Hello,

We make prosthetic components and sell them to clinics that fit arms. Our prosthetists want a left myoelectric hand, adult size, with four fingers and a thumb. We expect to sell 200 a year.

Wearers want to hold a bottle, wrap the fingers round uneven things, pinch a card against the side of the index finger, and press a button with one finger. The hand must carry 1.5 kg. Once a grip is made it has to stay without drawing current. It must then hold 15 N on a fingertip, 25 N on the thumb's pad, and 1.5 N m that tries to turn the thumb about the forearm's axis. While closing, we need 8 N at a fingertip and 15 N in the side pinch. A full close with nothing in the hand should take 1.5 s at most. People knock the backs of their fingers on door frames, and that must do no damage.

Please stay within 245 mm from the wrist end to the middle fingertip, 90 mm across palm and open fingers without the thumb, and 650 g without battery. Use is dry, but there is sweat. A clinic must be able to change whatever motor closes the fingers, with hand tools.

The socket ends in a hollow spigot, 42 mm outside, 34 mm inside and 12.5 mm long, with four cross holes for M4 screws, 90° apart and 7.5 mm below its end. One hole lies 19° from the middle of the palm side, toward the thumb. Through the spigot come a two-core lead from a 7.4 V pack (5.2 A at most; the drive may take 37 W for a moment) and two three-core electrode leads. The hand needs a switch, a lamp and a socket for our 8.4 V, 0.5 A charger (3.5 x 1.35 mm plug). It must not move while charging.

We have a general machine shop, plastics and rubber departments, sheet-metal work and electronics assembly, with outside suppliers for castings, forgings, gears, springs and coatings.

Regards

---

**What the loads become at the joints**

The outer finger joint has to curl with the base joint, so a force on the tip works on both. With the finger straight, the pad lies 78 mm from the base pin and 39 mm from the middle pin. The middle joint there turns 1.2 times as fast as the base, so the effective lever is 78 + 1.2 x 39 = 125 mm. Closing with 8 N then needs 1.0 N m at the base. Holding 15 N needs 1.9 N m. The thumb's pad is 77 mm from its pin, so 25 N is also 1.9 N m.

**Where five motors can go**

One motor with a balancing linkage would wrap uneven things, but it can't press a button with one finger. It would also need 4 x 1.0 = 4 N m. Each digit therefore gets its own motor.

A motor inside each finger fails on length. A 12 mm motor that is strong enough is 32 mm long and its screw 34 mm, while the inner segment is 39 mm from pin to pin. The four finger drives lie in the palm instead, each in line with its finger. The fingers stand 19 to 20 mm apart and a drive case is 12.5 mm wide, which leaves metal between them. The thumb is 93 mm long from pin to tip and holds its own drive.

**A screw that holds, a nut that lets go**

A spur gear train runs backwards under load, so it needs current or a brake to keep a grip. A worm at the knuckle holds, but in both directions, and a knock on the finger's back would land on its teeth. An M4 x 0.7 lead screw rises at only 3.6°, less than the friction angle of greased bronze on steel, so it locks itself.

In the fingers the bronze nut only pushes a separate crosshead. A knock on the finger's back slides the crosshead away from the nut and the finger folds. A music-wire torsion spring opens the finger when the nut retreats.

The bought motor gives 4.2 mN m at a 1 A limit. Through a 21:1 gearhead at 80% and a screw at 33%, that is 209 N. The drag links work on an arm of at least 6.1 mm. A straight finger has 6.2 mm, so 209 x 6.2 = 1.3 N m. The return spring and friction leave about 1.1 N m, or 9 N at the tip. The screw turns at 17,000/21 = 810 rpm, so the 12 mm of travel takes 1.3 s. Holding 15 N puts about 300 N on the screw, which passes through an F4-9M thrust bearing to the motor's threaded nose and into the case, so the gearhead's shaft carries none of it.

**From crosshead to fingertip**

Two drag links, 1 mm thick and laser-cut from hard 301 strip, push a pin on the inner link. A crossed stainless link, 3 mm thick, curls the outer segment by 100° while the base turns 90°. It is pinned at both ends and needs no spring. At 15 N on the tip it carries 15 x 39/3.56 = 164 N.

Knuckle housings, inner links and fingertip cores are milled from 7075-T73. Cast parts would still need every bore machined, and 800 of each a year doesn't repay the tooling. Pins are hardened stainless and run in bronze bushes with a few hundredths of a millimetre of play. A straight finger leans on two slopes of its housing, so a push on its pad bypasses the screw.

**The thumb: one driven joint, one set by hand**

Bending the thumb uses the same motor with 26:1, for 259 N. About 13% is lost on the nut's slide and the pins. On an arm of 6.7 mm that leaves 1.5 N m, or 19 N at the pad. This nut both pushes and pulls, so the thumb keeps its place but doesn't fold away.

The thumb must also swing between the side pinch and the opposed grip. A sixth motor at 1 A would lift the peak from 37 to 44 W. A friction joint of 7.5 mm radius would need 200 N of friction, or 1,000 N of clamping at a coefficient of 0.2. So the wearer swings the thumb by hand, and a sprung pawl drops into one of three notches at 0, 37.5 and 75°. It carries 1.5/0.0068 = 220 N. The force runs through the pawl's pivot, so it can't lift the tooth.

**Backbone and wrist**

The frame is milled from 6061-T6: a 3 mm plate with two ribs that make it 12 mm deep between the motors. Higher up it is 8 mm deep, where lands locate the knuckle housings. With 15 N on all four straight fingers, the moment where the ribs end is at most 60 x 144 = 8.6 N m. The two lands there, 6.3 and 4.0 mm wide and weakened by a 2 mm pin's hole, would see about 90 MPa without help from the rest of the plate.

The wrist ring is a turned cup with a 42 mm bore, 12.5 mm deep. Its M4 screws pass through 4 mm of wall and stand 4 mm into the spigot's holes. The heads of the frame's screws reach 15.3 mm from the axis, so they fit inside the spigot.

**Skins and pads for 200 hands**

The covers come in eight shapes with undercuts, ribs and screw posts. Injection moulds for all of them would serve very few parts, so they are sintered in PA12, smoothed and painted. That process asks for walls of about 1.5 mm and gaps that allow for paint. Four ribs inside the palm shell bridge the main board, and a long rib beside it stands on the frame. The grip pads are simple enough for two-part rubber moulds.

**Boards, leads and supply**

The main board, 41 x 50 mm, lies between frame and palm shell and limits each motor to 1 A. A small board at the heel carries fuse, switch, lamp and charging jack. A plug in the jack cuts power to the motors.

All leads from the socket pass through a 17 mm hole in the wrist and under a rubber-lined clamp, so a pull doesn't reach the solder. The thumb's lead runs down its hollow lower pivot, where swinging the thumb only twists it. A loop of slack at the thumb pin allows for bending.

**Building it, and getting a dead motor out**

Each finger is built as a module, slid between the lands and held by two M2.5 screws. Wrist and swivel go on the frame before the fingers. Boards, clamp and thumb follow, then the palm shell and back cover. The fingertips are bonded on near the end.

To change a finger's motor, the clinic takes off the back cover (four screws) and the palm shell (four more), unplugs the lead at the main board, and unscrews the motor by its six spanner flats. A finger that is stuck closed bars the palm shell. Its motor is then unscrewed first, and the lead screw turned by its slot until the finger opens.

With only two flats, a spanner that swings less than half a turn between the neighbours couldn't be reset, and the motor would have to be turned by hand. Six let it be reset every 60°. The motors of index, middle and ring finger each have a land of the frame on one side only, so the spanner can lean 8° toward the land and 52° away from it. The corners of its jaws, 8.5 mm from the motor's axis, then reach 3.6 mm below the axis on the land's side, where 4 mm are free, and 7.9 mm on the other, where 9 mm are. The next motor leaves 17 x cos 52° - 6 = 4.5 mm beside the handle's middle line. The little finger's motor sits lower, and beside its flats a rib stands as high as the axis. There the spanner works from 25 to 85° outward, where no motor is in its way. At 25° the rib begins 6.3 x sin 25° = 2.7 mm past the axis, just beyond the jaws' ends, and the head's 8.5 mm clear the plate, 9 mm below the axis. A common 11 mm spanner is too broad and too thick for this. So a flat one comes with each hand, laser-cut from 3 mm steel, with a head 17 mm wide, jaws that end 2.5 mm past the axis and a 7 mm handle. It isn't in the model yet.

**Check against the email**

- Length: met, 220 mm. Width: met, 79 mm at the palm and about 80 mm over palm and open fingers together.
- Mass: met by estimate. The design figure is 500 g, and the pieces together may come nearer 560 g. To be weighed.
- 1.5 kg: met by calculation, to be tested. Rubber at a friction of 0.5 needs a 15 N squeeze, and the thumb gives 19 N. That is little to spare for a heavy bottle, but one wrapped against the palm is squeezed by all four fingers, 4 x 9 = 36 N.
- 15 N, 25 N and 1.5 N m held without current: met by calculation, to be tested.
- Closing force: met by calculation in the pinch, 19 N, but only at the 1 A limit. At a straight fingertip, 1.1/0.125 = 8.8 N is too close to the 8 N asked, because the screw's 33% and the friction are estimates. It has to be measured on a first finger. If it falls short, the gearhead needs a higher ratio, which the closing time allows up to about 24:1. At the motor's rated current a straight fingertip presses with about 5 N.
- Closing time: met by calculation, 1.3 s at the motor's no-load speed; to be tested.
- Knocks on the finger backs: the fingers fold; to be tested.
- Motor power: met, 5 x 1 A x 7.4 V = 37 W.
- Leads, switch, lamp and charging socket: met.
- Spigot: depth and cross holes met. The bore is drawn at the spigot's own 42 mm, so its clearance has to be set once the buyer gives the spigot's tolerance.
- No movement while charging: a plug in the jack opens the motors' supply; to be tested.
- Motor change with hand tools: met by calculation, with the flat spanner, which has to be drawn before release; to be tested. The palm shell has to come off for the plug.
- Sweat: not shown yet, to be tested. 7075-T6 can crack round pressed pins in salt, so the press fits have only 0.01 to 0.02 mm of interference. On a 2 mm pin even 0.01 mm leaves about 250 MPa round the hole, and T6 can crack across its grain at about 50 MPa. All 7075 parts therefore have the T73 temper, which stands about 300 MPa. Pins at the tight end of their tolerance, 0.012 mm over the hole at 2 mm and 0.018 mm at 3 mm, reach that (250 x 1.2 = 300 MPa) before any grip loads them. Both sizes therefore need a lighter fit, and pressed samples have to be soaked in salt water. T73 yields about 15% lower, at about 390 MPa, which is still ample: with 15 N on the tip, the inner link's two cheeks, 1.5 mm thick and at least 6.8 mm deep, see at most 1,900/23 = 83 MPa. With 1.5 N m on the thumb, the swivel block's lands see 390 x 1.5/6.8 = 86 MPa, and the other 7075 parts see less. The return and pawl springs are plain spring steel and the thrust bearings 100Cr6, which rust in sweat, so they have to change to stainless grades.

These weak spots stay open. The hand has no seals, so the boards at least have to be coated. The thumb doesn't fold when knocked: I estimate that 90 N on the side of its open pad, or 7 N m, bends the pawl. The swivel block's lands between the notches would bear 8 N m in T6 but bear only 8 x 0.85 = 6.8 N m in T73, so about 87 N spoils the block first. The buyer has to say whether knocks on the thumb must do no damage either. If so, the lock needs a part that gives way unharmed below 6.8 N m. The thumb must be opened before it is swung, and the controller doesn't know which notch it stands in; whether the swivel needs a sensor is to be settled with the buyer.

design.py (build123d, millimetres) builds the pieces and their assembly, and ends with product, the parts list, where each made piece names the folder of its shop programs. Its other words: bodies: what moves as one, the first standing still; joins: how the copies of a body hold; joints: a tree, each at 0 in the pose drawn; stops: copies that meet at the end of a range; loops: pins that close a linkage; couples: gears, screws, belts and cables; followers: pushed along until they touch; springs: their two ends; cables: drawn only; order: each copy with the way it comes from, and how far; show: about six seconds of the product at work; stands: false if it is held, hung or bolted down; mounted: what a wall, door or bench holds; yearly: how many are made in a year; spec: the ratings, loads, sizes and flows of such a product; drives: what moves each axis; tools: tool points with their payload. Part 1 of 3:

FILE: design.py
"""Five-finger myoelectric prosthetic hand, left: five lead-screw drives, fingers that fold away when knocked, and a thumb that is swivelled by hand and locks."""

import math
from bisect import bisect
from collections import namedtuple
from functools import cache
from itertools import accumulate

from build123d import *


# The hand's own frame: z from the ring's end to the fingers, x toward the little finger, the palm facing -y.
LIFT = 86.3  # the leads hang this far below the ring
HAND = Pos(0, 0, LIFT)
X, Y, Z = Vector(1, 0, 0), Vector(0, 1, 0), Vector(0, 0, 1)

# Fits
PRESS = 0.01  # a 3 mm pin (m6) has its hole reamed this much under; a 2 mm pin (p6) is this much over its hole
BUSH_PRESS = 0.02  # a flanged bush is turned this much over, a pivot's hole reamed this much under
PLAY = 0.03  # running clearance, and the gap for retaining compound round locating pins and link bushes
LEAD_IN = 0.3
COARSE = {1.6: 0.35, 2: 0.4, 2.5: 0.45, 3: 0.5, 4: 0.7}

# Wrist: the ring is a cup that goes over the 42 mm spigot laminated into the socket, and its four screws stand in that spigot's cross holes
RING_D, RING_H = 50, 16
RING_BORE, WEB_Z, LEAD_HOLE = 42, 12.5, 17
RING_SCREW_Z, RING_SCREW_TURN = 5, -109
FLANGE_D, FLANGE_Z, FLANGE_TOP, FLANGE_STEP_D = 53, 16.5, 18.5, 48
FOOT_SCREWS = [(-12.5, 0), (12.5, 0), (-11, 6), (11, 6)]
FOOT_DOWELS = [(-16, 3.5), (16, 4.5)]  # unlike, so that the frame goes on one way only
DOWEL_L, DOWEL_DEPTH = 10, 4.5

# Drive, in its own frame: z along the lead screw toward the nut, from the bearings' shoulder
MOTOR_D, MOTOR_L, MOTOR_FLATS, NOSE_D, NOSE_PITCH, NOSE_L, PILOT_D = 12, 32, 11, 10, 0.5, 3.2, 8.9
TANG_D, TANG_W, TANG_SLOT, TANG_L = 3, 1.15, 1.2, 2.8
BEARING_BORE, BEARING_D, BEARING_W = 4, 9, 4  # a thrust bearing F4-9M on each side of the screw's collar
RACE_T, RACE_GAP = 1.2, 0.2  # the balls and cage are drawn with the shaft race
WAVE_SPRING = (6.6, 8.8, 0.6)  # bore, outside, fitted height: it takes up the stack's tolerance with 7 N, and a pull lands on the bush's flange
COLLAR_D, COLLAR_W = 5.4, 1.5
COLLAR_Z = -WAVE_SPRING[2] - BEARING_W
SCREW_D, SCREW_LEAD, SCREW_TIP, SCREW_REAR = 4, 0.7, 23.6, COLLAR_Z - COLLAR_W - BEARING_W
PILOT_END = 4.5  # from the motor's face, which seats on the case
CASE_W, CASE_REAR, CASE_BASE, CASE_BEVEL, CASE_WALL = 12.5, SCREW_REAR - PILOT_END, -9, 3.8, 3
SCREW_BUSH = (SCREW_D + PLAY, 5.5, CASE_WALL, 6.4, 0.3)  # bore, seat, length, flange, flange thickness
RELIEF_D, RELIEF_FROM, RELIEF_W = 3.1, CASE_WALL + 0.2, 1.1
NOSE_TAP, NOSE_DRILLED = 3.8, 4.6
CHANNEL_W, CHANNEL_FLOOR, CHANNEL_R, RAIL_TOP, RAIL_END, RAIL_SLOT = 8.5, -3.8, 1.6, 4, 25.1, 3.1
NUT_H, NUT_W, NUT_L, NUT_R, TRUNNION_D, TRUNNION_SPAN = 7.4, 6, 6, 1, 2.97, 12
PUSH_L, CROSSHEAD_BORE, BUFFER = 4, 4.2, (4.4, 6, 1)
THUMB_NUT_L, THUMB_TRUNNION_SPAN = 7.1, 8.5  # its buffer meets the carrier as the thumb comes to the open end of its range
DRAG_L, DRAG_T, DRAG_EYE, DRAG_R, DRAG_WAIST, DRAG_X = 19, 1, 3, 2.7, 3.4, 3.05
SLEEVE_D, SLEEVE_SPAN, STUB_D, STUB_CHAMFER = 4.2, 8.2, 3.5, 0.15
RETURN_WIRE, RETURN_R, RETURN_TURNS, RETURN_SPAN, RETURN_LEG, RETURN_FREE = 0.7, 4, 7, 5.2, 13.5, 80  # the return spring is wound RETURN_FREE degrees with the finger straight
RETURN_ROOM, SPRING_DRUM = 4.8, (4.3, 7, 6)  # the radius that its coil takes when it is least wound; the drum inside it: bore, outside, length
HOOK_AT, HOOK_HOLE, HOOK_R, HOOK_LUG_R = (6.5, 2.5), 1.5, 1.05, 1.75  # its hook stands in a lug on the drag link's back, this far from the sleeve and from the line of the load

# Fingers: x, z of the base pin, fan, and how far the finger is bent
Finger = namedtuple("Finger", "name x z fan bent")
FINGERS = [Finger("index", -27.2, 130.5, -2.5, 73), Finger("middle", -7.3, 133.5, -1.5, 76), Finger("ring", 12.2, 131, 1, 75), Finger("little", 31.5, 121.5, 4, 77)]
KNUCKLE_Y, FINGER_RANGE = 2, 90
# In a segment's frame z runs along it from its pin and y to its back; points are (y, z)
INNER_L = 39
CRANK = (6.4, -5.6)
COUPLER_FOOT, COUPLER_HEAD, COUPLER_L = (-5.2, -3), (2.4, -5), 38  # the middle joint turns about 1.1 times the base joint
COUPLER_T, COUPLER_R, COUPLER_WAIST = 3, 2.75, 3.2
FORK_W, FORK_SLOT, FORK_R, FORK_LUG_R = 7.6, 3.2, 3.3, 2.2
JOINT_PIN, LINK_PIN = 3, 2
PIN_HOLE = LINK_PIN + PLAY
LINK_W, LINK_GAP, LINK_R, BASE_R, LINK_BACK, CRANK_R = 11.4, 8.4, 3.4, 4.2, 6.2, 2.4
BRIDGE_FROM, BRIDGE_TO, BRIDGE_Y = 6, 22, 2.6
SHELL_SCREWS, SHELL_SCREW_SEAT = [(4.3, 9), (4.3, 19)], 6.6
JOINT_BUSH = (JOINT_PIN + PLAY, 4.5, 1.5, 5.5, 0.3)
LINK_BUSH = (PIN_HOLE, 3, COUPLER_T, 0, 0)
CORE_L, CORE_SLOT_END = 20, 4.5
CORE_SHANK = (-2.5, 3.5)
OUTER_L, LITTLE_L, NAIL_L = 48, 39, 6
# Knuckle housing, in the drive's frame
BASE_PIN, KNUCKLE_SCREWS = (-7, 36.1), (12.1, 19.6)
BUTTRESS_FACE, TRUNNION_FREE = 4, 0.4  # the straight finger lies on two buttresses, over this length; its crosshead then stays clear of the rail slot's end
COIL_FLOOR, COIL_FROM, COIL_TO = -5.6, 26.5, 32.8  # the well for the return spring; its far end rises at 45 degrees

# Thumb swivel
SWIVEL_X, SWIVEL_Y, SWIVEL_FORWARD, SWIVEL_RANGE, SWIVEL_OVER = -24, -13, 15, 75, 1  # the stops lie a degree beyond the outer notches
BLOCK_R, BLOCK_Z0, BLOCK_Z1, BLOCK_HUB = 7.5, 48.5, 66.5, 8
BLOCK_WINDOW, PLUG_T = (6.5, 12, 57.5, 63), 3  # from, to along the block; from, to in z
LUG_R, LUG_Z0, LUG_Z1, LUG_GAP = 7.75, 42, 71.2, 1.5
SHIM = (5.1, 10, 0.5)  # in the upper gap, chosen from 0.2 to 0.8 to leave 0.1 of end play
PIVOT_D, PIVOT_BORE, PIVOT_L, PIVOT_HEAD = 5, 3.2, 9.5, (7, 0.8)
SWIVEL_BUSH = (PIVOT_D + PLAY, 7, 3.5, 10, 0.9)
SPINE_Y, SPINE_LEFT, HEEL_X, HEEL_END, HEEL_Y = 7.8, -5, 6.7, 14, 4  # the bracket's spine and its thick heel, from the swivel axis
KEY_W, KEY_TIP, KEY_Z, RELIEF_R, RELIEF_Z, RELIEF_CORNER = 4, 5.9, 56, 4.6, 55.5, 1.3  # the bracket's key runs in a relief of the hub
BRACKET_X, BRACKET_SCREWS, BRACKET_DOWELS = -14.8, (50.5, 63.5), (45, 68.8)
# The swivel's lock, about the swivel axis: a pawl whose tooth stands in one of three straight-sided notches, with its pivot on the line of the load
LOCK_WAY, LOCK_R, LOCK_ARM, LOCK_LIFT = 64, 6.8, 11.5, 14
NOTCH_W, NOTCH_FLOOR, NOTCH_R, NOTCH_TOP, TOOTH_W = 2, 5.2, 0.95, 54.3, 1.92
PAWL_Z, PAWL_T, PAWL_EYE, PAWL_TAB, PAWL_GAP = 49, 5, 2.1, 8.3, 0.1
PAWL_ROOT_R, PAWL_NECK, PAWL_HEAD_R = 1.6, 3.9, 3  # the hollow behind the tooth, the depth of the hook over it, and the hook's outer corner
WING_Z1, WING_END, WING_FLOOR, WING_BOSS, WING_WINDOW = 57, -13.5, 8.9, 2.4, -1.5
SPRING_X, SPRING_D, SPRING_WIRE, SPRING_L, SPRING_FREE = -11.6, 3, 0.4, 4, 4.8
# Thumb, in its own frame: origin on the thumb pin, y to its back
THUMB_PIN_R, THUMB_PIN_Z, ANCHOR, THUMB_RANGE = 17, 58.5, (2.5, -7.5), (-57, 3)
THUMB_PIN_SPAN, THUMB_HEAD, ANCHOR_SINK = 20.6, (5.5, 1), 3.8
EAR_R, EAR_GAP, THUMB_WALL, THUMB_SEAM = 5.3, 16.6, 1.5, 8
THUMB_HEEL = (13.2, -13.8)  # the heel's corner, which stays clear of the palm when the buffer is squeezed
CARRIER_PIN, CARRIER_TILT, CARRIER_STEP, CARRIER_END, TONGUE_R = (-12, 23.5), 4, 12, 19.5, 3.2  # in the drive's frame
CARRIER_ROOF, CARRIER_FLOOR, POCKET_W = (5.6, 4.6), -5.8, 8.8  # the roof slopes with the thumb's back
COVER_SCREW_Z, COVER_SCREW_SEAT, NAIL_SCREW = CASE_WALL / 2, 7.35, (10, 84)  # the seat keeps the screws' tips off the lead screw's bush
COVER_RECESS, SCOOP_R, SCOOP_SLOPE = 3.6, 10, 12  # each screw's recess runs out toward the tip as a teardrop

# Frame
PLATE_FRONT, PLATE_BACK, LAND_Y, FOOT_Y, FRAME_R = -3, 0, 5, 9, 2.2
FOOT_X, FOOT_TOP, RIB_X, RIB_KNEE, RIB_TOP, EAR_X = 19, 28, 12.5, 41, 67, 24.3
PAWL_WAY = (-18, 59)  # the plate is cut away left of and below this corner
PAD_SCREWS, PAD_SCREW_SEAT = [(-17.2, 112.6), (21.7, 108)], -13.4
COVER_SCREWS = [(-16.8, 100, LAND_Y, 16.8), (21, 96, LAND_Y, 16.8), (-16.5, 36.5, FOOT_Y, 19.6), (16.5, 36.5, FOOT_Y, 19.6)]  # x, z, frame's face, seat
POST_SCREWS = [(-21.5, 32), (21.5, 32)]
CLAMP_SCREWS, CLAMP_DEPTH, CLAMP_H = [(-14.5, 31), (14.5, 31)], 11, 6
GRIP_SIZE, GRIP_GAP = (14, 3), 0.7  # the rubber strip under the clamp, and what it leaves open for the leads
LEAD_D, WIRE_D, LINK_WIRE_D = 1.1, 1.8, 1.4
MOTOR_LEAD_D = 1.4  # two cores of AWG 30 and four of AWG 32, twisted, drawn as one cord
LEAD_X = {"first electrode": -4.6, "battery": 0, "second electrode": 4.6}

# Boards
BOARD_T, BOARD_HOLE, SPACER_L = 1.6, 2.2, 3
MAIN_AT, MAIN_SIZE, MAIN_CORNER = (12.5, 77), (41, 50), 10  # the corner leaves the little finger's screw free
MAIN_HOLES = [(-17.2, -8), (17.2, -8), (-10.1, 21.5)]
FINGER_SOCKETS = [(x, -22) for x in (-15, -5, 5, 15)]
THUMB_SOCKET, ELECTRODE_SOCKETS, POWER_PADS = (-14.6, -13.5), [(-5.2, -13.5), (2, -13.5)], [(7.5 + 2.2 * k, -13.5) for k in range(6)]
ZH_PITCH, PH_PITCH = 1.5, 2
CONTROL_Z, CONTROL_SIZE = 19.2, (35, 21.5)
POWER_SOCKET, BATTERY_PADS = (5.5, 19), [(-8, 18.5), (-4, 18.5)]
# Controls: x, z in the hand's frame
LAMP_AT, JACK_AT, SWITCH_AT = (-11.5, 24.2), (-4, 23.3), (7.5, 23.5)
LAMP_D, JACK_D, SWITCH_SIZE = 3, 6.6, (8.2, 5.6)

# Skins. A row is z, x from, x to, y from, y to, fullness of the back and of the front, y of the widest line
PALM = [(18.7, -26.7, 26.7, -26.7, 26.7, 2, 2, 0), (27, -27.1, 27.1, -26.7, 26.2, 2.1, 2.1, 0.2), (31.5, -29.3, 29.3, -26.3, 25.4, 2.3, 2.3, 0.7), (36, -33.2, 33.9, -25.6, 24.4, 2.6, 2.6, 1.4),
        (41, -37, 36.2, -24.8, 23.8, 2.8, 3, 2.2), (47, -38, 37, -24.2, 23.6, 2.9, 3.3, 2.8), (58, -38, 38.2, -23.7, 24, 3, 3.4, 3), (77, -37.7, 39.4, -22.3, 24.2, 3.1, 3.4, 3),
        (96, -37.4, 40.2, -18.4, 23.2, 3.4, 3.6, 3), (112, -37.2, 40.6, -15.2, 21.8, 3.7, 3.6, 3), (138, -37, 40.8, -12, 19.5, 4, 3.6, 3)]
PALM_WALL, PALM_SPLIT, PAD_T, PAD_WALL, PAD_REACH = 1.7, -1.5, 1.4, 1.3, -6.5
PALM_RIB_T, PALM_RIB_Y, CROSS_RIBS = 2, -12, (68, 77, 86, 95)  # the ribs behind the pad end short of the main board's parts
LONG_RIB_X, LONG_RIB_FROM, LONG_RIB_FOOT = -11, 44, 73  # the long rib runs beside the board, and above the swivel bracket it stands on the frame
PALM_LIP_GAP = 1  # between the frame and the lip that closes the palm under the fingers
PALM_EDGE = [(-45, 117), (-35, 119), (-22, 121), (-8, 122), (4, 121.8), (13, 120.2), (18.5, 117.5), (22.5, 112.8), (31, 111.2), (45, 109.5)]
PAD_MARGIN, PAD_FOOT = 1.6, [(-9.4, 44.3), (12, 43.3), (45, 42.8)]
THENAR = [(-45, 70), (-37, 77), (-33, 79.6), (-27, 81.1), (-18.5, 79), (-14, 74.3), (-11.5, 68), (-10.5, 58), (-10.5, 45.5)]
WINDOW = (-15.9, 41.5, 71.7)  # right edge, bottom, top
KNUCKLE_LINE = [(-48, 129.5), (-28, 130), (-8, 132), (8, 130), (24, 121.5), (36, 120.5), (48, 120)]
INNER = [(-10, -7.7, 7.7, -3.5, 9, 2.8, 3.4, 1), (-8, -8.2, 8.2, -6.2, 11.7, 2.8, 3.4, 1), (-4, -8.6, 8.6, -7.9, 12.7, 2.8, 3.4, 1), (1, -8.7, 8.7, -8.3, 12.7, 2.8, 3.4, 1), (9, -8.6, 8.6, -8.2, 12.2, 2.8, 3.4, 1),
         (19, -8.2, 8.2, -7.3, 11.2, 2.6, 3.4, 1), (31, -7.5, 7.5, -5.9, 10.6, 2.15, 3.6, 0.7), (36, -7.3, 7.3, -5.7, 10.5, 2.1, 3.6, 0.3), (39.5, -7.2, 7.2, -5.7, 9.3, 2.1, 3.6, 0), (42.5, -6.8, 6.8, -5.2, 6.6, 2.3, 3.4, 0), (45.5, -4.6, 4.6, -3.8, 3.6, 2.4, 3, 0)]
INNER_END_R, INNER_PAD = 5.5, (14, 28.5, 10.5)  # pad: from, to, width
HOOD_END, KNUCKLE_LIP = -7.6, 14.6  # the shell's hood over the return spring, and the back cover's lip over the hood, from the base pin
OUTER_RELIEF = (6.3, 24)  # the outer shell's rear face: distance from the pin, slant
THUMB = [(-16, -8.6, 8.6, -9, 12.8, 3.4, 4, 8.5), (-10, -9.8, 9.8, -9, 16.3, 3.2, 4, 8.5), (0, -10.6, 10.6, -9, 17.9, 3, 4, 8.5), (6, -10.6, 10.6, -7.5, 18.4, 2.8, 3.8, 8.5), (14, -10.4, 10.4, -3.5, 18.7, 2.7, 3.2, 8.5),
         (26, -10.1, 10.1, -2.9, 18.3, 2.6, 2.8, 8.5), (37, -9.9, 9.9, -3, 17.8, 2.5, 2.6, 8.5), (48, -9.9, 9.9, -3.2, 18.1, 2.4, 2.5, 8.5), (60, -9.8, 9.8, -3.4, 17.2, 2.4, 2.4, 8.5), (70, -9.6, 9.6, -3.9, 16, 2.4, 2.3, 8.5),
         (77, -9.3, 9.3, -3.7, 14.8, 2.4, 2.3, 8.5), (83, -8.5, 8.5, -2.4, 13.6, 2.4, 2.2, 8.5), (88, -6.8, 6.8, 0.2, 12.6, 2.3, 2.2, 8.5), (91.3, -4.3, 4.3, 3.6, 11.5, 2.2, 2.1, 8.5), (93, -1.3, 1.3, 7.2, 9.6, 2, 2, 8.5)]
THUMB_ROOM_END, TONGUE_WAY = 79, 22
LEAD_NOTCH = (4.2, -7.3)  # x, y in the drive's frame: here the rib grips the motor's lead
SOFT_PROUD, SOFT_SUNK = 0.9, 0.4  # the grip pads stand proud of the shells, in a shallow bed


def turned(point, angle):
    """A point (y, z) after its segment has bent by that angle."""
    c, s = math.cos(math.radians(angle)), math.sin(math.radians(angle))
    return (point[0] * c - point[1] * s, point[0] * s + point[1] * c)


def plus(a, b):
    return (a[0] + b[0], a[1] + b[1])


def bend_of(a, b):
    """The angle by which a link that points along z must bend to run from a to b."""
    return math.degrees(math.atan2(a[0] - b[0], b[1] - a[1]))


def way(angle):
    return Vector(math.cos(math.radians(angle)), math.sin(math.radians(angle)), 0)


def middle_angle(bent):
    """The middle joint's angle that the coupling link gives."""
    foot = plus(turned(COUPLER_FOOT, -bent), (0, -INNER_L))
    reach, arm = math.hypot(*foot), math.hypot(*COUPLER_HEAD)
    between = math.degrees(math.acos((reach**2 + arm**2 - COUPLER_L**2) / (2 * reach * arm)))
    return (bend_of((0, 0), foot) + between - bend_of((0, 0), COUPLER_HEAD) + 180) % 360 - 180


def nut_place(pin):
    """Where the nut stands on the screw when its drag links end at that pin."""
    return pin[1] - math.sqrt(DRAG_L**2 - pin[0] ** 2)


def crank_pin(bent):
    return plus(BASE_PIN, turned(CRANK, bent))


def anchor_pin(bent):
    y, z = turned(ANCHOR, -bent - CARRIER_TILT)
    return plus(CARRIER_PIN, (y, -z))


def outline(*corners):
    """A face through corners (u, v), or (u, v, radius) where they are rounded."""
    points, edges, ends = [Vector(*c[:2]) for c in corners], [], []
    for k, (c, p) in enumerate(zip(corners, points)):
        a, b = (points[k - 1] - p).normalized(), (points[(k + 1) % len(points)] - p).normalized()
        r, half = c[2] if len(c) > 2 else 0, math.radians(a.get_angle(b)) / 2
        ends.append((p + a * (r / math.tan(half)), p + b * (r / math.tan(half))))
        if r:
            edges.append(Edge.make_three_point_arc(ends[-1][0], p + (a + b).normalized() * (r / math.sin(half) - r), ends[-1][1]))
    edges += [Edge.make_line(ends[k - 1][1], ends[k][0]) for k in range(len(ends)) if (ends[k - 1][1] - ends[k][0]).length > 1e-6]
    return upright(Face(Wire(edges)))


def belt(*wheels):
    """A face drawn counter-clockwise round circles (u, v, radius); a negative radius is a hollow, none a corner."""
    centres, radii, runs, edges = [Vector(*w[:2]) for w in wheels], [w[2] if len(w) > 2 else 0 for w in wheels], [], []
    for k in range(len(wheels)):
        span = centres[k] - centres[k - 1]
        out = math.degrees(math.atan2(span.Y, span.X) - math.acos((radii[k - 1] - radii[k]) / span.length))
        runs.append((centres[k - 1] + way(out) * radii[k - 1], centres[k] + way(out) * radii[k], out))
    for k, (start, end, out) in enumerate(runs):
        edges.append(Edge.make_line(start, end))
        following = runs[(k + 1) % len(runs)]
        if radii[k]:
            sweep = (following[2] - out) % 360 if radii[k] > 0 else -((out - following[2]) % 360)
            edges.append(Edge.make_three_point_arc(end, centres[k] + way(out + sweep / 2) * radii[k], following[0]))
    return upright(Face(Wire(edges)))


def flowing(*runs):
    """A face whose edge is smooth through each run of points, and straight from one run to the next."""
    edges = [Edge.make_spline([Vector(*p) for p in run]) for run in runs if len(run) > 1]
    return upright(Face(Wire(edges + [Edge.make_line(runs[k - 1][-1], runs[k][0]) for k in range(len(runs))])))


def upright(face):
    return face if face.normal_at().Z > 0 else -face


def across(face, width):
    """A side view (y, z) drawn out to a width."""
    return Solid.extrude(Plane.YZ.offset(-width / 2) * face, X * width)


def through(face, y0, y1):
    """A front view (x, z) drawn out from y0 to y1."""
    return Solid.extrude(Plane.XZ.offset(-y0) * face, Y * (y1 - y0))


def rod(at, along, d, length):
    return Solid.make_cylinder(d / 2, length, Plane(Vector(at), z_dir=along))


def turning(*profile):
    """Revolves (radius, z) corners about z, into the piece being built."""
    revolve(Plane.XZ * outline(*profile), Axis.Z)


# A hole: its mouth, its way in, and "drill", "ream" or "tap"; blind ones end in the drill's point
Bore = namedtuple("Bore", "at way d depth kind blind", defaults=("drill", False))


def drilled(b):
    """The drill and its depth under a hole."""
    if b.kind == "tap":
        return b.d - COARSE[b.d], b.depth + (2 if b.blind else 3) * COARSE[b.d]
    return (round(b.d, 1) - 0.15, b.depth + 0.6) if b.kind == "ream" else (b.d, b.depth)


def bore(*bores):
    """Cuts holes in the piece being built."""
    for b in bores:
        d, depth = drilled(b)
        step = [(b.d / 2, b.depth)] * (b.kind != "drill") + [(d / 2, b.depth)] * (b.kind != "drill") + [(d / 2, depth), (0, depth + 0.3 * d)]
        profile = [(0, -0.6), (b.d / 2, -0.6), *(step if b.blind else [(b.d / 2, b.depth + 0.3), (0, b.depth + 0.3)])]
        add(Plane(Vector(b.at), z_dir=b.way) * Solid.revolve(Plane.XZ * outline(*profile), 360, Axis.Z), mode=Mode.SUBTRACT)


def cross_hole(point, width, d, kind="ream"):
    return Bore((width / 2, *point), -X, d, width, kind)


def section(z, x0, x1, y0, y1, back, front, mid):
    """One row as a closed line: fullness 2 is an ellipse, 4 nearly square."""
    x, half, edges = (x0 + x1) / 2, (x1 - x0) / 2, []
    for high, power in ((y1 - mid, back), (y0 - mid, front)):
        turns = [k * math.pi / 200 for k in range(201)]
        fine = [Vector(x + half * math.copysign(abs(math.cos(t)) ** (2 / power), math.cos(t)), mid + high * (math.sin(t) ** (2 / power) if 0 < k < 200 else 0), z) for k, t in enumerate(turns)]
        run = [0, *accumulate((b - a).length for a, b in zip(fine, fine[1:]))]
        spots = [(bisect(run, s := run[-1] * k / 12) - 1, s) for k in range(1, 12)]
        points = [fine[0], *(fine[i] + (fine[i + 1] - fine[i]) * ((s - run[i]) / (run[i + 1] - run[i])) for i, s in spots), fine[-1]]
        edges.append(Edge.make_spline(points, [Y * (side * math.copysign(run[-1] / 12, high)) for side in (1, -1)], parameters=list(range(13)), scale=False))
    return Wire(edges)


def even(rows, count):
    """Rows at even steps, on curves that pass through the given ones and never overshoot them."""
    steps = [math.hypot(b[0] - a[0], max(abs(v - u) for u, v in zip(a[1:5], b[1:5]))) for a, b in zip(rows, rows[1:])]
    rates = [[(v - u) / h for u, v in zip(a, b)] for a, b, h in zip(rows, rows[1:], steps)]
    slopes = [rates[0], *([2 * p * q / (p + q) if p * q > 0 else 0 for p, q in zip(a, b)] for a, b in zip(rates, rates[1:])), rates[-1]]
    out = []
    for i in range(count):
        s, k = i * sum(steps) / (count - 1), 0
        while k < len(steps) - 1 and s > steps[k]:
            s, k = s - steps[k], k + 1
        t, h = s / steps[k], steps[k]
        out.append([(1 + 2 * t) * (1 - t) ** 2 * a + t * (1 - t) ** 2 * h * p + t * t * (3 - 2 * t) * b + t * t * (t - 1) * h * q for a, b, p, q in zip(rows[k], rows[k + 1], slopes[k], slopes[k + 1])])
    return out


def inset(rows, wall, tip=0):
    """Rows a wall further in (or out, if negative); the last rows, as many as tip, close a round end."""
    out = []
    for k, r in enumerate(rows):
        a, b = rows[max(k - 1, 0)], rows[min(k + 1, len(rows) - 1)]
        share = max(0, (k - (len(rows) - 1 - tip)) / tip) if tip else 0
        sideways = [math.sqrt(1 - 0.95 * share**2) if share else math.hypot(1, (b[i] - a[i]) / (b[0] - a[0])) for i in range(1, 5)]
        out.append((r[0] - wall * share, *(r[i] + wall * s * (1 if i % 2 else -1) for i, s in zip(range(1, 5), sideways)), *r[5:]))
    return out


def lofted(rows, count=22):
    return Solid.make_loft([section(*r) for r in even(rows, count)])


def longer(rows, by=1.0):
    """The rows run on past their open start."""
    return [(rows[0][0] - by, *rows[0][1:]), *rows[1:]]


# A grip pad lies between two bodies, inside a prism
Soft = namedtuple("Soft", "top bed prism")


# ---------------------------------------------------------------- wrist and frame

RING_WAYS = [way(RING_SCREW_TURN + 90 * k) for k in range(4)]
RING_HOLES = [Bore(w * (RING_D / 2) + Z * RING_SCREW_Z, -w, 4, (RING_D - RING_BORE) / 2, "tap") for w in RING_WAYS]
RING_OUTSIDE = [(RING_D / 2 - LEAD_IN, 0), (RING_D / 2, LEAD_IN), (RING_D / 2, RING_H - LEAD_IN), (RING_D / 2 - LEAD_IN, RING_H)]
RING_INSIDE = [(RING_BORE / 2 + 1, 0), (RING_BORE / 2, 1), (RING_BORE / 2, WEB_Z), (LEAD_HOLE / 2 + 0.5, WEB_Z), (LEAD_HOLE / 2, WEB_Z + 0.5), (LEAD_HOLE / 2, RING_H)]
FLANGE_OUTSIDE = [(FLANGE_STEP_D / 2, RING_H), (FLANGE_STEP_D / 2, FLANGE_Z), (FLANGE_D / 2 - LEAD_IN, FLANGE_Z), (FLANGE_D / 2, FLANGE_Z + LEAD_IN), (FLANGE_D / 2, FLANGE_TOP - LEAD_IN), (FLANGE_D / 2 - LEAD_IN, FLANGE_TOP)]
FLANGE_INSIDE = [(LEAD_HOLE / 2, RING_H), (LEAD_HOLE / 2, FLANGE_TOP - 0.5), (LEAD_HOLE / 2 + 0.5, FLANGE_TOP)]


def foot_holes(top, bottom):
    """The frame's screws and locating pins pass through flange and ring."""
    return [*(Bore((x, y, top), -Z, 3.4, top - bottom) for x, y in FOOT_SCREWS), *(Bore((x, y, top), -Z, PIN_HOLE, top - bottom, "ream") for x, y in FOOT_DOWELS)]


def make_wrist_ring():
    with BuildPart() as ring:
        turning(*RING_OUTSIDE, *RING_INSIDE[::-1])
        bore(*RING_HOLES, *foot_holes(RING_H, WEB_Z))
    return ring.part


def make_wrist_flange():
    with BuildPart() as flange:
        turning(*FLANGE_OUTSIDE, *FLANGE_INSIDE[::-1])
        bore(*foot_holes(FLANGE_TOP, RING_H))
    return flange.part


def knuckle(f):
    """A finger's base pin in the hand's frame."""
    return Pos(f.x, KNUCKLE_Y, f.z) * Rot(0, f.fan, 0)


def finger_drive(f):
    return knuckle(f) * Pos(0, -BASE_PIN[0], -BASE_PIN[1])


def on_plate(f, x, z):
    """A place on a finger's drive as (x, z) on the frame."""
    p = (finger_drive(f) * Pos(x, 0, z)).position
    return (p.X, p.Z)


PLATE_T = PLATE_BACK - PLATE_FRONT
GROOVE = CASE_W / 2 + 0.05
MAIN_SCREWS = [plus(MAIN_AT, p) for p in MAIN_HOLES]
FRAME_HOLES = [*(Bore((x, PLATE_BACK, z), -Y, 2.9, PLATE_T) for f in FINGERS for x, z in (on_plate(f, 0, s) for s in KNUCKLE_SCREWS)),
               *(Bore((BRACKET_X, FOOT_Y, z), -Y, 2.9, FOOT_Y - PLATE_FRONT) for z in BRACKET_SCREWS),
               *(Bore((BRACKET_X, PLATE_FRONT, z), Y, PIN_HOLE, DOWEL_DEPTH + 0.8, "ream", True) for z in BRACKET_DOWELS),
               *(Bore((x, PLATE_BACK, z), -Y, 2.4, PLATE_T) for x, z in POST_SCREWS),
               *(Bore((x, y, z), -Y, 2, 6.2, "tap", True) if y == FOOT_Y else Bore((x, y, z), -Y, 2, y - PLATE_FRONT, "tap") for x, z, y, seat in COVER_SCREWS),
               *(Bore((x, PLATE_FRONT, z), Y, 2, LAND_Y - PLATE_FRONT, "tap") for x, z in PAD_SCREWS),
               *(Bore((x, PLATE_FRONT, z), Y, 2, 4.4, "tap", True) for x, z in [*CLAMP_SCREWS, MAIN_SCREWS[2]]),
               *(Bore((x, PLATE_FRONT, z), Y, 2, PLATE_T, "tap") for x, z in MAIN_SCREWS[:2]),
               *(Bore((x, y, FLANGE_TOP), Z, 3, 6.8, "tap", True) for x, y in FOOT_SCREWS),
               *(Bore((x, y, FLANGE_TOP), Z, PIN_HOLE, DOWEL_DEPTH + 0.3, "ream", True) for x, y in FOOT_DOWELS)]
FRAME_WINDOWS = [[(-10, 35), (11.5, 35), (11.5, 50), (-10, 50)], [(0, 56), (14, 56), (14, 76), (0, 76)]]


def frame_edge():
    """The plate's outline: its top steps from one knuckle housing's shoulder to the next."""
    index, middle, ring, little = FINGERS
    top = [(*on_plate(f, x, RAIL_END), r) for f, x, r in ((little, 5, 1.5), (little, -9, FRAME_R), (ring, 9, 2), (ring, -6.5, 0), (middle, 6.5, 0), (middle, -6.5, 0), (index, 6.5, 0), (index, -6, 1.5))]
    return outline((-FOOT_X, FLANGE_TOP), (FOOT_X, FLANGE_TOP), (FOOT_X, 24, FRAME_R), (EAR_X, 29, 2), (EAR_X, 35, 1), (FOOT_X + 1.5, 35, FRAME_R), (FOOT_X + 1.5, 49, FRAME_R), (33, 49, 3), *top,
                   (-31, PAWL_WAY[1], 3), (*PAWL_WAY, FRAME_R), (PAWL_WAY[0], RIB_KNEE, FRAME_R), (-FOOT_X - 0.5, RIB_KNEE - 3), (-FOOT_X - 0.5, 35, FRAME_R), (-EAR_X, 35, 1), (-EAR_X, 29, 2), (-FOOT_X, 24, FRAME_R))


def beside(f, side, z, r=0):
    """A corner on the flank of a finger's groove."""
    return (f.x + side * GROOVE / math.cos(math.radians(f.fan)) + (z - f.z) * math.tan(math.radians(f.fan)), z, r)


def make_frame():
    index, middle, ring, little = FINGERS
    with BuildPart() as frame:
        add(through(frame_edge(), PLATE_FRONT, PLATE_BACK))
        # The foot, and two deep ribs that run up between the motors and take the bending
        add(through(outline((-FOOT_X, FLANGE_TOP), (FOOT_X, FLANGE_TOP), (FOOT_X, RIB_KNEE - 3), beside(little, -1, RIB_KNEE + 8), beside(little, -1, RIB_TOP), beside(ring, 1, RIB_TOP), beside(ring, 1, RIB_KNEE, 3.2),
                            (RIB_X, RIB_KNEE - 3, 2), (RIB_X, FOOT_TOP, 3.2), beside(middle, -1, FOOT_TOP, 3.2), beside(middle, -1, RIB_TOP), beside(index, 1, RIB_TOP), beside(index, 1, RIB_KNEE, 3.2), (-FOOT_X, RIB_KNEE - 3, 2)), PLATE_BACK, FOOT_Y))
        # They go on as the lands between the knuckle housings, which locate them
        for left, right, low, r in ((index, middle, RIB_TOP, 0), (middle, ring, 94, 1.5), (ring, little, RIB_TOP, 0)):
            high = min(left.z, right.z) - 11.2
            add(through(outline(beside(left, 1, low, r), beside(right, -1, low, r), beside(right, -1, high, 1.5), beside(left, 1, high, 1.5)), PLATE_BACK, LAND_Y))
        for window in FRAME_WINDOWS:
            add(through(outline(*((*p, 3.2) for p in window)), PLATE_FRONT, PLATE_BACK), mode=Mode.SUBTRACT)
        bore(*FRAME_HOLES)
    return frame.part


def make_lead_clamp():
    """Presses the leads to the frame, and carries the control board"""
    (x, z), half = CLAMP_SCREWS[1], CLAMP_H / 2
    with BuildPart() as clamp:
        add(through(outline((-x - half, z - half, 2.5), (x + half, z - half, 2.5), (x + half, z + half, 2.5), (-x - half, z + half, 2.5)), PLATE_FRONT - CLAMP_DEPTH, PLATE_FRONT))
        with BuildSketch(Plane.XY.offset(z)):
            with Locations((0, PLATE_FRONT)):
                Rectangle(GRIP_SIZE[0] + 0.6, 2 * (GRIP_SIZE[1] + GRIP_GAP))
        extrude(amount=half, both=True, mode=Mode.SUBTRACT)
        bore(*(Bore((x, PLATE_FRONT, z), -Y, 2.4, CLAMP_DEPTH) for x, z in CLAMP_SCREWS))
    return clamp.part


def make_lead_grip():
    """The leads sink into it, which takes their pull off the boards"""
    with BuildPart() as grip:
        with BuildSketch():
            RectangleRounded(GRIP_SIZE[0], CLAMP_H, 0.5)
        extrude(amount=GRIP_SIZE[1])
    return grip.part


# ---------------------------------------------------------------- the drive, five times


def drive_case():
    """Adds what knuckle housing and thumb carrier share to the piece being built: the bevels, and the bore for bush, bearings and motor."""
    half, seat = CASE_W / 2, SCREW_BUSH[1] / 2
    with BuildSketch(Plane.XY.offset(CASE_REAR)) as bevels:
        for side in (1, -1):
            add(outline((side * half, half), (side * (half - CASE_BEVEL), half), (side * half, half - CASE_BEVEL)))
    extrude(bevels.sketch, amount=RAIL_END - CASE_REAR, mode=Mode.SUBTRACT)
    revolve(Plane.XZ * outline((0, CASE_REAR), (NOSE_D / 2, CASE_REAR), (NOSE_D / 2, CASE_REAR + NOSE_TAP), ((NOSE_D - NOSE_PITCH) / 2, CASE_REAR + NOSE_TAP), ((NOSE_D - NOSE_PITCH) / 2, CASE_REAR + NOSE_DRILLED),
                               (BEARING_D / 2, CASE_REAR + NOSE_DRILLED + NOSE_PITCH / 2), (BEARING_D / 2, 0), (seat, 0), (seat, CASE_WALL), (0, CASE_WALL)), Axis.Z, mode=Mode.SUBTRACT)


def narrowed(face, width):
    """Cuts both sides of the piece being built back to a width, inside a side view."""
    for side in (1, -1):
        extrude(Plane.YZ.offset(side * width / 2) * face, amount=side * CASE_W, mode=Mode.SUBTRACT)


COUPLER_PIN = plus(BASE_PIN, COUPLER_FOOT)
KNUCKLE_SLOT_END = COUPLER_PIN[1] - COUPLER_R - 1.5
RAIL_FROM = nut_place(crank_pin(0)) - TRUNNION_D / 2 - TRUNNION_FREE
KNUCKLE_HOLES = [cross_hole(BASE_PIN, FORK_W, JOINT_PIN - PRESS), cross_hole(COUPLER_PIN, FORK_W, LINK_PIN), *(Bore((0, CHANNEL_FLOOR, z), -Y, 2.5, CHANNEL_FLOOR - CASE_BASE, "tap") for z in KNUCKLE_SCREWS)]


def buttress():
    """The extension stop, from the side: the flank of the inner link's crank lies flat on its slope, so a push on the straight finger's pad passes by the drive.
    100 N on the fingertip is 12.5 N m: 1.9 kN on the two slopes, 160 MPa, and 280 MPa in the base pin's bushes"""
    out = way(math.degrees(math.atan2(CRANK[1], CRANK[0]) - math.acos((BASE_R - CRANK_R) / math.hypot(*CRANK))))
    down, touch = Vector(out.Y, -out.X), Vector(*crank_pin(0)) + out * CRANK_R
    top, low = touch + down * ((-RAIL_SLOT / 2 - touch.X) / down.X), touch + down * BUTTRESS_FACE
    return outline((CASE_BASE, RAIL_END), (top.X, RAIL_END), (top.X, top.Y), (low.X, low.Y))


def make_knuckle_housing():
    """Carries a finger's motor, screw, nut and crosshead, and the finger itself; its heel stands on the frame's top edge"""
    half, heel, end = CASE_W / 2, CASE_BASE - PLATE_T, BASE_PIN[1] + 10
    with BuildPart() as housing:
        with BuildSketch(Plane.YZ):
            add(outline((CASE_BASE, CASE_REAR), (half, CASE_REAR), (half, CASE_WALL), (RAIL_TOP, CASE_WALL + half - RAIL_TOP, 2), (RAIL_TOP, RAIL_END, 1), (CASE_BASE, RAIL_END)))
            add(belt((heel, RAIL_END), (CHANNEL_FLOOR, RAIL_END), (*BASE_PIN, FORK_R), (*COUPLER_PIN, FORK_LUG_R)))
            with Locations((CASE_BASE - 1.1, RAIL_END - 1.1)):
                Circle(1.6, mode=Mode.SUBTRACT)  # relief for the frame's corner
            with Locations((0, RAIL_FROM + 15)):
                SlotOverall(30, RAIL_SLOT, rotation=90, mode=Mode.SUBTRACT)
        extrude(amount=half, both=True)
        narrowed(outline((-20, RAIL_END), (10, RAIL_END), (10, end), (-20, end)), FORK_W)
        add(across(buttress(), LINK_W))
        drive_case()
        add(through(outline((-CHANNEL_W / 2, CASE_WALL, CHANNEL_R), (CHANNEL_W / 2, CASE_WALL, CHANNEL_R), (CHANNEL_W / 2, end), (-CHANNEL_W / 2, end)), CHANNEL_FLOOR, half), mode=Mode.SUBTRACT)
        well = through(outline((-CHANNEL_W / 2, COIL_FROM, CHANNEL_R), (CHANNEL_W / 2, COIL_FROM, CHANNEL_R), (CHANNEL_W / 2, end), (-CHANNEL_W / 2, end)), COIL_FLOOR, 0)
        add(well & across(outline((COIL_FLOOR, RAIL_END), (0, RAIL_END), (0, COIL_TO - COIL_FLOOR), (COIL_FLOOR, COIL_TO)), CASE_W), mode=Mode.SUBTRACT)
        add(through(outline((-FORK_SLOT / 2, KNUCKLE_SLOT_END), (FORK_SLOT / 2, KNUCKLE_SLOT_END), (FORK_SLOT / 2, end), (-FORK_SLOT / 2, end)), -20, 0), mode=Mode.SUBTRACT)
        bore(*KNUCKLE_HOLES)
    return housing.part


BEVEL_R = (CASE_W - CASE_BEVEL) / math.sqrt(2)
COVER_WAYS = [way(45), way(135)]
CARRIER_SWEEP = 8.7  # the swivel block's nose turns inside this radius
CARRIER_HOLES = [cross_hole(CARRIER_PIN, FORK_W, JOINT_PIN), *(Bore(w * BEVEL_R + Z * COVER_SCREW_Z, -w, 1.6, BEVEL_R - SCREW_BUSH[1] / 2, "tap") for w in COVER_WAYS)]
TONGUE_ROOT = CASE_WALL + 2


def make_thumb_carrier():
    """The thumb's bone: a drive case with a tongue for the thumb pin; the slanting drag links press the nut's flat back to its roof, which closed sides hold down"""
    half = CASE_W / 2
    with BuildPart() as carrier:
        with BuildSketch(Plane.YZ):
            add(outline((-half, CASE_REAR), (half, CASE_REAR), (half, CASE_WALL + 0.5), (CARRIER_ROOF[0], CASE_WALL + 3, 3.2), (CARRIER_ROOF[1], CARRIER_END), (-half, CARRIER_END)))
            add(belt((-half, TONGUE_ROOT), (-half, CARRIER_END), (*CARRIER_PIN, TONGUE_R)))
        extrude(amount=half, both=True)
        narrowed(belt((-25, 14), (*CARRIER_PIN, CARRIER_SWEEP), (-25, 36)), FORK_W)
        narrowed(outline((-25, 0), (-half, 0), (-half, 36), (-25, 36)), FORK_W)
        drive_case()
        # The nut's pocket; its floor drops where the drag links leave for the anchor pin
        for start, floor in ((CASE_WALL, CHANNEL_FLOOR), (CARRIER_STEP, CARRIER_FLOOR)):
            with BuildSketch(Plane.XY.offset(start)) as pocket:
                with Locations((0, -CHANNEL_FLOOR)):
                    RectangleRounded(POCKET_W, -CHANNEL_FLOOR - floor, CHANNEL_R, align=(Align.CENTER, Align.MAX))
            extrude(pocket.sketch, amount=CARRIER_END - start, mode=Mode.SUBTRACT)
        bore(*CARRIER_HOLES)
    return carrier.part


SCREW_OUTSIDE = [(d / 2, z) for d, z in ((SCREW_D - 2 * LEAD_IN, SCREW_REAR), (SCREW_D, SCREW_REAR + LEAD_IN), (SCREW_D, COLLAR_Z - COLLAR_W), (COLLAR_D, COLLAR_Z - COLLAR_W), (COLLAR_D, COLLAR_Z), (SCREW_D, COLLAR_Z),
                                         (SCREW_D, RELIEF_FROM), (RELIEF_D, RELIEF_FROM), (RELIEF_D, RELIEF_FROM + RELIEF_W), (SCREW_D, RELIEF_FROM + RELIEF_W), (SCREW_D, SCREW_TIP - 0.5), (SCREW_D - 1, SCREW_TIP))]


def make_lead_screw():
    """M4 x 0.7, self-locking; the motor's tang drives the slot"""
    with BuildPart() as screw:
        turning((0, SCREW_REAR), *SCREW_OUTSIDE, (0, SCREW_TIP))
        with Locations((0, 0, SCREW_REAR)):
            Box(SCREW_D, TANG_SLOT, 2 * TANG_L, mode=Mode.SUBTRACT)
    return screw.part


SHOE_H = -2 * (CHANNEL_FLOOR + PLAY)  # the thumb's nut slides between the carrier's floor and roof
CROSSHEAD_HOLE, NUT_HOLE = [Bore((0, 0, length / 2), -Z, d, length, kind) for d, length, kind in ((CROSSHEAD_BORE, NUT_L, "drill"), (SCREW_D, THUMB_NUT_L, "tap"))]
PUSH_HOLE = Bore((0, 0, PUSH_L), -Z, SCREW_D, PUSH_L, "tap")


def trunnion_block(high, span, hole):
    """A block round the screw, with a trunnion on each side for a drag link."""
    with BuildPart() as block:
        with BuildSketch(Plane.YZ):
            RectangleRounded(high, hole.depth, NUT_R)
        extrude(amount=NUT_W / 2, both=True)
        with BuildSketch(Plane.YZ):
            Circle(TRUNNION_D / 2)
        extrude(amount=span / 2, both=True)
        chamfer([edge for end in (0, -1) for edge in block.faces().sort_by(Axis.X)[end].edges()], 0.2)
        bore(hole)
    return block.part


def make_trunnion_nut():
    """Pushes and pulls the thumb's drag links"""
    return trunnion_block(SHOE_H, THUMB_TRUNNION_SPAN, NUT_HOLE)


def make_crosshead():
    """Slides clear over the screw, in the rails: the nut only pushes it, so a finger that is knocked on its back folds away"""
    return trunnion_block(NUT_H, TRUNNION_SPAN, CROSSHEAD_HOLE)


def make_push_nut():
    """The channel's floor keeps it from turning"""
    with BuildPart() as nut:
        with BuildSketch():
            RectangleRounded(NUT_H, NUT_H, NUT_R)
        extrude(amount=PUSH_L)
        bore(PUSH_HOLE)
    return nut.part


SLEEVE_HALF = [(STUB_D / 2 + PRESS - STUB_CHAMFER, SLEEVE_SPAN / 2), (STUB_D / 2 + PRESS, SLEEVE_SPAN / 2 - STUB_CHAMFER), (STUB_D / 2 + PRESS, DRAG_X), (SLEEVE_D / 2, DRAG_X)]
SLEEVE_OUTSIDE = SLEEVE_HALF + [(r, -z) for r, z in SLEEVE_HALF[::-1]]


def make_drag_sleeve():
    """Turns on the crank pin and carries the return spring's drum; the two drag links are pressed on up to its shoulders"""
    end, inside = SLEEVE_SPAN / 2, PIN_HOLE / 2
    with BuildPart() as sleeve:
        turning((inside, end), *SLEEVE_OUTSIDE, (inside, -end))
    return sleeve.part


def dog_bone(length, r, waist, *lugs):
    """A flat link along x, with a round eye at each end; a lug (x, y, radius) may stand on its back, by the far eye."""
    blend = 4
    side, (x, y, last) = waist / 2 + blend, [(length, 0, r), *lugs][-1]
    run, back = [math.sqrt((radius + blend + 0.01) ** 2 - rise**2) for radius, rise in ((r, side), (last, side - y))]
    return belt((0, 0, r), (run, -side, -blend), (length - run, -side, -blend), (length, 0, r), *lugs, (x - back, side, -blend), (run, side, -blend))


HOOK_LUG = (DRAG_L - HOOK_AT[0], HOOK_AT[1])
DRAG_HOLES = [Bore((*at, DRAG_T), -Z, d, DRAG_T, kind) for at, d, kind in (((0, 0), DRAG_EYE, "ream"), ((DRAG_L, 0), STUB_D, "ream"), (HOOK_LUG, HOOK_HOLE, "drill"))]


def make_drag_link():
    """Hard-rolled strip, yield 1000 MPa."""
    with BuildPart() as link:
        extrude(dog_bone(DRAG_L, DRAG_R, DRAG_WAIST, (*HOOK_LUG, HOOK_LUG_R)), amount=DRAG_T)
        bore(*DRAG_HOLES)
    return link.part


def bush_outside(seat, length, flange, flange_t):
    r = (seat + BUSH_PRESS if flange else seat - PLAY) / 2
    return [(r - 0.15, -length), (r, LEAD_IN - length), (r, 0), *([(flange / 2, 0), (flange / 2, flange_t)] if flange else [])]


def bush(inside, seat, length, flange, flange_t):
    """A bronze bush from z = 0 down, under its flange if it has one."""
    with BuildPart() as part:
        turning((inside / 2, -length), *bush_outside(seat, length, flange, flange_t), (inside / 2, flange_t))
    return part.part


def make_joint_bush():
    return bush(*JOINT_BUSH)


def make_screw_bush():
    return bush(*SCREW_BUSH)


def make_link_bush():
    return bush(*LINK_BUSH)


def make_swivel_bush():
    return bush(*SWIVEL_BUSH)


# ---------------------------------------------------------------- fingers


COUPLER_HOLES = [Bore((x, 0, COUPLER_T), -Z, LINK_BUSH[1], COUPLER_T, "ream") for x in (0, COUPLER_L)]


def make_coupling_link():
    """Curls the outer segment; its head is the tongue that shows at the bent knuckle."""
    with BuildPart() as link:
        extrude(dog_bone(COUPLER_L, COUPLER_R, COUPLER_WAIST), amount=COUPLER_T)
        bore(*COUPLER_HOLES)
    return link.part


def link_side(more=0.0):
    return belt((*CRANK, CRANK_R + more), (LINK_BACK - 2, SHELL_SCREWS[1][1] + 2, 2 + more), (0, INNER_L, LINK_R + more), (0, 0, BASE_R + more))


INNER_HOLES = [cross_hole((0, 0), LINK_W, JOINT_BUSH[1]), cross_hole((0, INNER_L), LINK_W, JOINT_BUSH[1]), cross_hole(CRANK, LINK_W, LINK_PIN),
               *(Bore((side * LINK_W / 2, *p), X * -side, 1.6, 3.8, "tap", True) for side in (1, -1) for p in SHELL_SCREWS)]

def make_inner_finger_link():
    """A channel, forked at both ends"""
    with BuildPart() as link:
        add(across(link_side(), LINK_W))
        add(across(outline((-10, -15), (10, -15), (10, BRIDGE_FROM), (BRIDGE_Y, BRIDGE_FROM), (BRIDGE_Y, BRIDGE_TO), (10, BRIDGE_TO), (10, 50), (-10, 50)), LINK_GAP) - through(bridge_plan(), BRIDGE_Y, 10), mode=Mode.SUBTRACT)
        bore(*INNER_HOLES)
    return link.part


def bridge_plan():
    """The bridge between the cheeks, with the radii at its ends."""
    g, r = LINK_GAP / 2, 2.2
    ends = [outline((-g, z, r), (g, z, r), (g, z + side * 10), (-g, z + side * 10)) for z, side in ((BRIDGE_FROM, -1), (BRIDGE_TO, 1))]
    return (outline((-g, BRIDGE_FROM - 5), (g, BRIDGE_FROM - 5), (g, BRIDGE_TO + 5), (-g, BRIDGE_TO + 5)) - ends).face()


def core_side(more=0.0):
    low, high = CORE_SHANK[0] - more, CORE_SHANK[1] + more
    return belt((*COUPLER_HEAD, FORK_LUG_R + more), (high + 5, 3, -5), (high - 1.5, CORE_L - 1.5, 1.5), (low + 1.5, CORE_L - 1.5, 1.5), (low - 5, 5, -5), (0, 0, FORK_R + more))


CORE_HOLES = [cross_hole((0, 0), FORK_W, JOINT_PIN - PRESS), cross_hole(COUPLER_HEAD, FORK_W, LINK_PIN)]


def make_fingertip_core():
    """Its two cheeks show at the bent knuckle; its shank stands in the outer shell."""
    with BuildPart() as core:
        add(across(core_side(), FORK_W))
        add(through(outline((-FORK_SLOT / 2, -12), (FORK_SLOT / 2, -12), (FORK_SLOT / 2, CORE_SLOT_END), (-FORK_SLOT / 2, CORE_SLOT_END)), -10, 10), mode=Mode.SUBTRACT)
        bore(*CORE_HOLES)
    return core.part


@cache
def inner_soft():
    start, end, width = INNER_PAD
    prism = through(outline(*((x, z, 4) for x, z in ((-width / 2, start), (width / 2, start), (width / 2, end), (-width / 2, end)))), -15, -2)
    return Soft(lofted(inset(INNER, -0.6)), lofted(inset(INNER, SOFT_SUNK)), prism)


@cache
def inner_shell():
    """Both halves of the inner segment's shell, before they are parted."""
    soft, foot = inner_soft(), math.hypot(*COUPLER_FOOT) + COUPLER_R + 0.4
    with BuildPart() as shell:
        add(lofted(INNER, 28))
        add(across(belt((-15, -15), (15, -15), (15, INNER_L - 4), (9.8, INNER_L - 1, 1), (0, INNER_L, INNER_END_R)), 30), mode=Mode.INTERSECT)  # round to the palm side, where the outer shell sweeps past
        # Room for the link, for the knuckle housing's sweep, and for the coupling link and the core
        add(across(link_side(0.15), LINK_W), mode=Mode.SUBTRACT)
        add(across(outline((-12, -12), (7.5, -12), (10.3, -4.2, 3), (LINK_BACK, 3), (0, 0), (-3, foot), (-12, foot)), LINK_W), mode=Mode.SUBTRACT)
        add(across(outline((-6.6, 2), (9.5, -2), (9.8, 5, 1), (LINK_BACK, 6), (LINK_BACK - 1, 22), (6.3, 29), (8.05, 35, 3), (8.05, 50), (-12, 50), (-12, 33.3), (-3.4, 33.3), (-4, 21), (-6.6, 10.5)), LINK_GAP), mode=Mode.SUBTRACT)
        add(across(outline((4, 24), (7.5, 31), (8.7, 35), (8.7, 45), (4, 45)), FORK_SLOT + 0.6), mode=Mode.SUBTRACT)
        # Room for the return spring, under a hood with a square end, and for the housing's buttresses
        add(rod((-LINK_GAP / 2, *CRANK), X, 2 * RETURN_ROOM, LINK_GAP), mode=Mode.SUBTRACT)
        add(across(outline((0, -12), (15, -12), (15, HOOD_END), (0, HOOD_END)), LINK_W), mode=Mode.SUBTRACT)
        add(across(outline((-14, -12), (6, -12), (6, -7.8), (-1.5, -2.4), (-14, 3.5)), LINK_W + 0.8), mode=Mode.SUBTRACT)
        for point, d in (((0, 0), JOINT_PIN), ((0, INNER_L), JOINT_PIN), (CRANK, LINK_PIN)):
            add(rod((-6.25, *point), X, d + 0.4, 12.5), mode=Mode.SUBTRACT)  # blind, so that the pressed pins are captive too
        for y, z in SHELL_SCREWS:
            add(rod((-10, y, z), X, 1.9, 20), mode=Mode.SUBTRACT)
            for side in (1, -1):
                add(rod((side * SHELL_SCREW_SEAT, y, z), X * side, 3.5, 4), mode=Mode.SUBTRACT)
        add(soft.prism - soft.bed, mode=Mode.SUBTRACT)
    return shell.part


def make_inner_finger_shell_right():
    with BuildPart() as half:
        add(inner_shell())
        split(bisect_by=Plane.YZ.offset(0.05))
    return half.part


def make_inner_finger_shell_left():
    with BuildPart() as half:
        add(make_inner_finger_shell_right())
        mirror(about=Plane.YZ, mode=Mode.REPLACE)
    return half.part


def grip_pad(soft):
    with BuildPart() as pad:
        add(soft.top)
        add(soft.prism, mode=Mode.INTERSECT)
        add(soft.bed, mode=Mode.SUBTRACT)
    return pad.part


def make_inner_finger_pad():
    return grip_pad(inner_soft())


def outer_rows(length):
    """The outer segment: wide at the knuckle, slim in the middle, and bent toward the palm at its tip."""
    tip = [(-13, 6, -5.6, 6.2, 3.4), (-8, 5.8, -6.2, 5.1, 3.4), (-4.2, 5.5, -6.3, 4, 3.3), (-1.8, 4.7, -5.5, 2.9, 3), (-0.5, 3.1, -3.9, 1.4, 2.6), (0, 1.2, -2.1, -0.4, 2.2)]
    rows = [(3, 6.9, -5.8, 8.5, 3.4), (8, 6.75, -5.8, 8.1, 3.4), (17, 6.1, -5.4, 7.3, 3.4), *((length + r[0], *r[1:]) for r in tip)]
    return [(z, -half, half, front, back, n, min(n, 2.7), (front + back) / 2) for z, half, front, back, n in rows]


@cache
def tip_soft(length):
    """The fingertip's pad"""
    rows = outer_rows(length)
    prism = through(outline(*((x, length - z, 3.5) for x, z in ((-4.2, 18), (4.2, 18), (4.2, 3), (-4.2, 3)))), -12, -2)
    return Soft(lofted(inset(rows, -0.6, 3)), lofted(inset(rows, SOFT_SUNK, 3)), prism)


def outer_shell(length):
    soft, (reach, slant) = tip_soft(length), OUTER_RELIEF
    with BuildPart() as shell:
        add(lofted(outer_rows(length)))
        split(bisect_by=Plane((0, *turned((0, reach), -slant)), z_dir=(0, *turned((0, 1), -slant))))
        fillet(shell.faces().filter_by(GeomType.PLANE).sort_by(SortBy.AREA)[-1].edges(), 0.9)
        add(across(core_side(0.2), FORK_W + 0.4), mode=Mode.SUBTRACT)  # the core bottoms in it, with room for epoxy all round
        # The nail: a flat behind a low step
        add(across(outline((5.4, length - NAIL_L - 0.8), (3.8, length - NAIL_L), (1.9, length), (8, length)), 20), mode=Mode.SUBTRACT)
        add(soft.prism - soft.bed, mode=Mode.SUBTRACT)
    return shell.part


def make_outer_finger_shell():
    return outer_shell(OUTER_L)


def make_little_finger_shell():
    return outer_shell(LITTLE_L)


def make_fingertip_pad():
    return grip_pad(tip_soft(OUTER_L))


def make_little_fingertip_pad():
    return grip_pad(tip_soft(LITTLE_L))


# ---------------------------------------------------------------- thumb

SWIVEL = Pos(SWIVEL_X, SWIVEL_Y, 0)
BLOCK_TURN = 90 + SWIVEL_FORWARD  # the block's y points along it, away from the palm
BLOCK_PIN = (THUMB_PIN_R, THUMB_PIN_Z)
BLOCK_ANCHOR = plus(BLOCK_PIN, ANCHOR)
LOCK_STEPS = [0, SWIVEL_RANGE / 2, SWIVEL_RANGE]  # thumb beside the index finger, half way, and opposed
BLOCK_HOLES = [cross_hole(BLOCK_PIN, 2 * BLOCK_R, JOINT_BUSH[1]), cross_hole(BLOCK_ANCHOR, 2 * BLOCK_R, LINK_PIN), Bore((0, 0, BLOCK_Z1), -Z, SWIVEL_BUSH[1], BLOCK_Z1 - BLOCK_Z0, "ream"),
               Bore((0, BLOCK_HUB, THUMB_PIN_Z), -Y, 6, BLOCK_HUB - 1.6)]


def key_way():
    """The relief in the hub; its two ends meet the flanks of the bracket's key."""
    middle, half = 90 - BLOCK_TURN - SWIVEL_RANGE / 2, SWIVEL_RANGE / 2 + SWIVEL_OVER
    apex = way(middle) * (-KEY_W / 2 / math.sin(math.radians(half)))
    with BuildSketch() as relief:
        add(outline(*((p.X, p.Y) for p in (apex, apex + way(middle + half) * 20, apex + way(middle - half) * 20))))
        Circle(RELIEF_R, mode=Mode.SUBTRACT)
        fillet(relief.vertices().sort_by_distance((0, 0, 0))[:2], RELIEF_CORNER)
    return relief.sketch
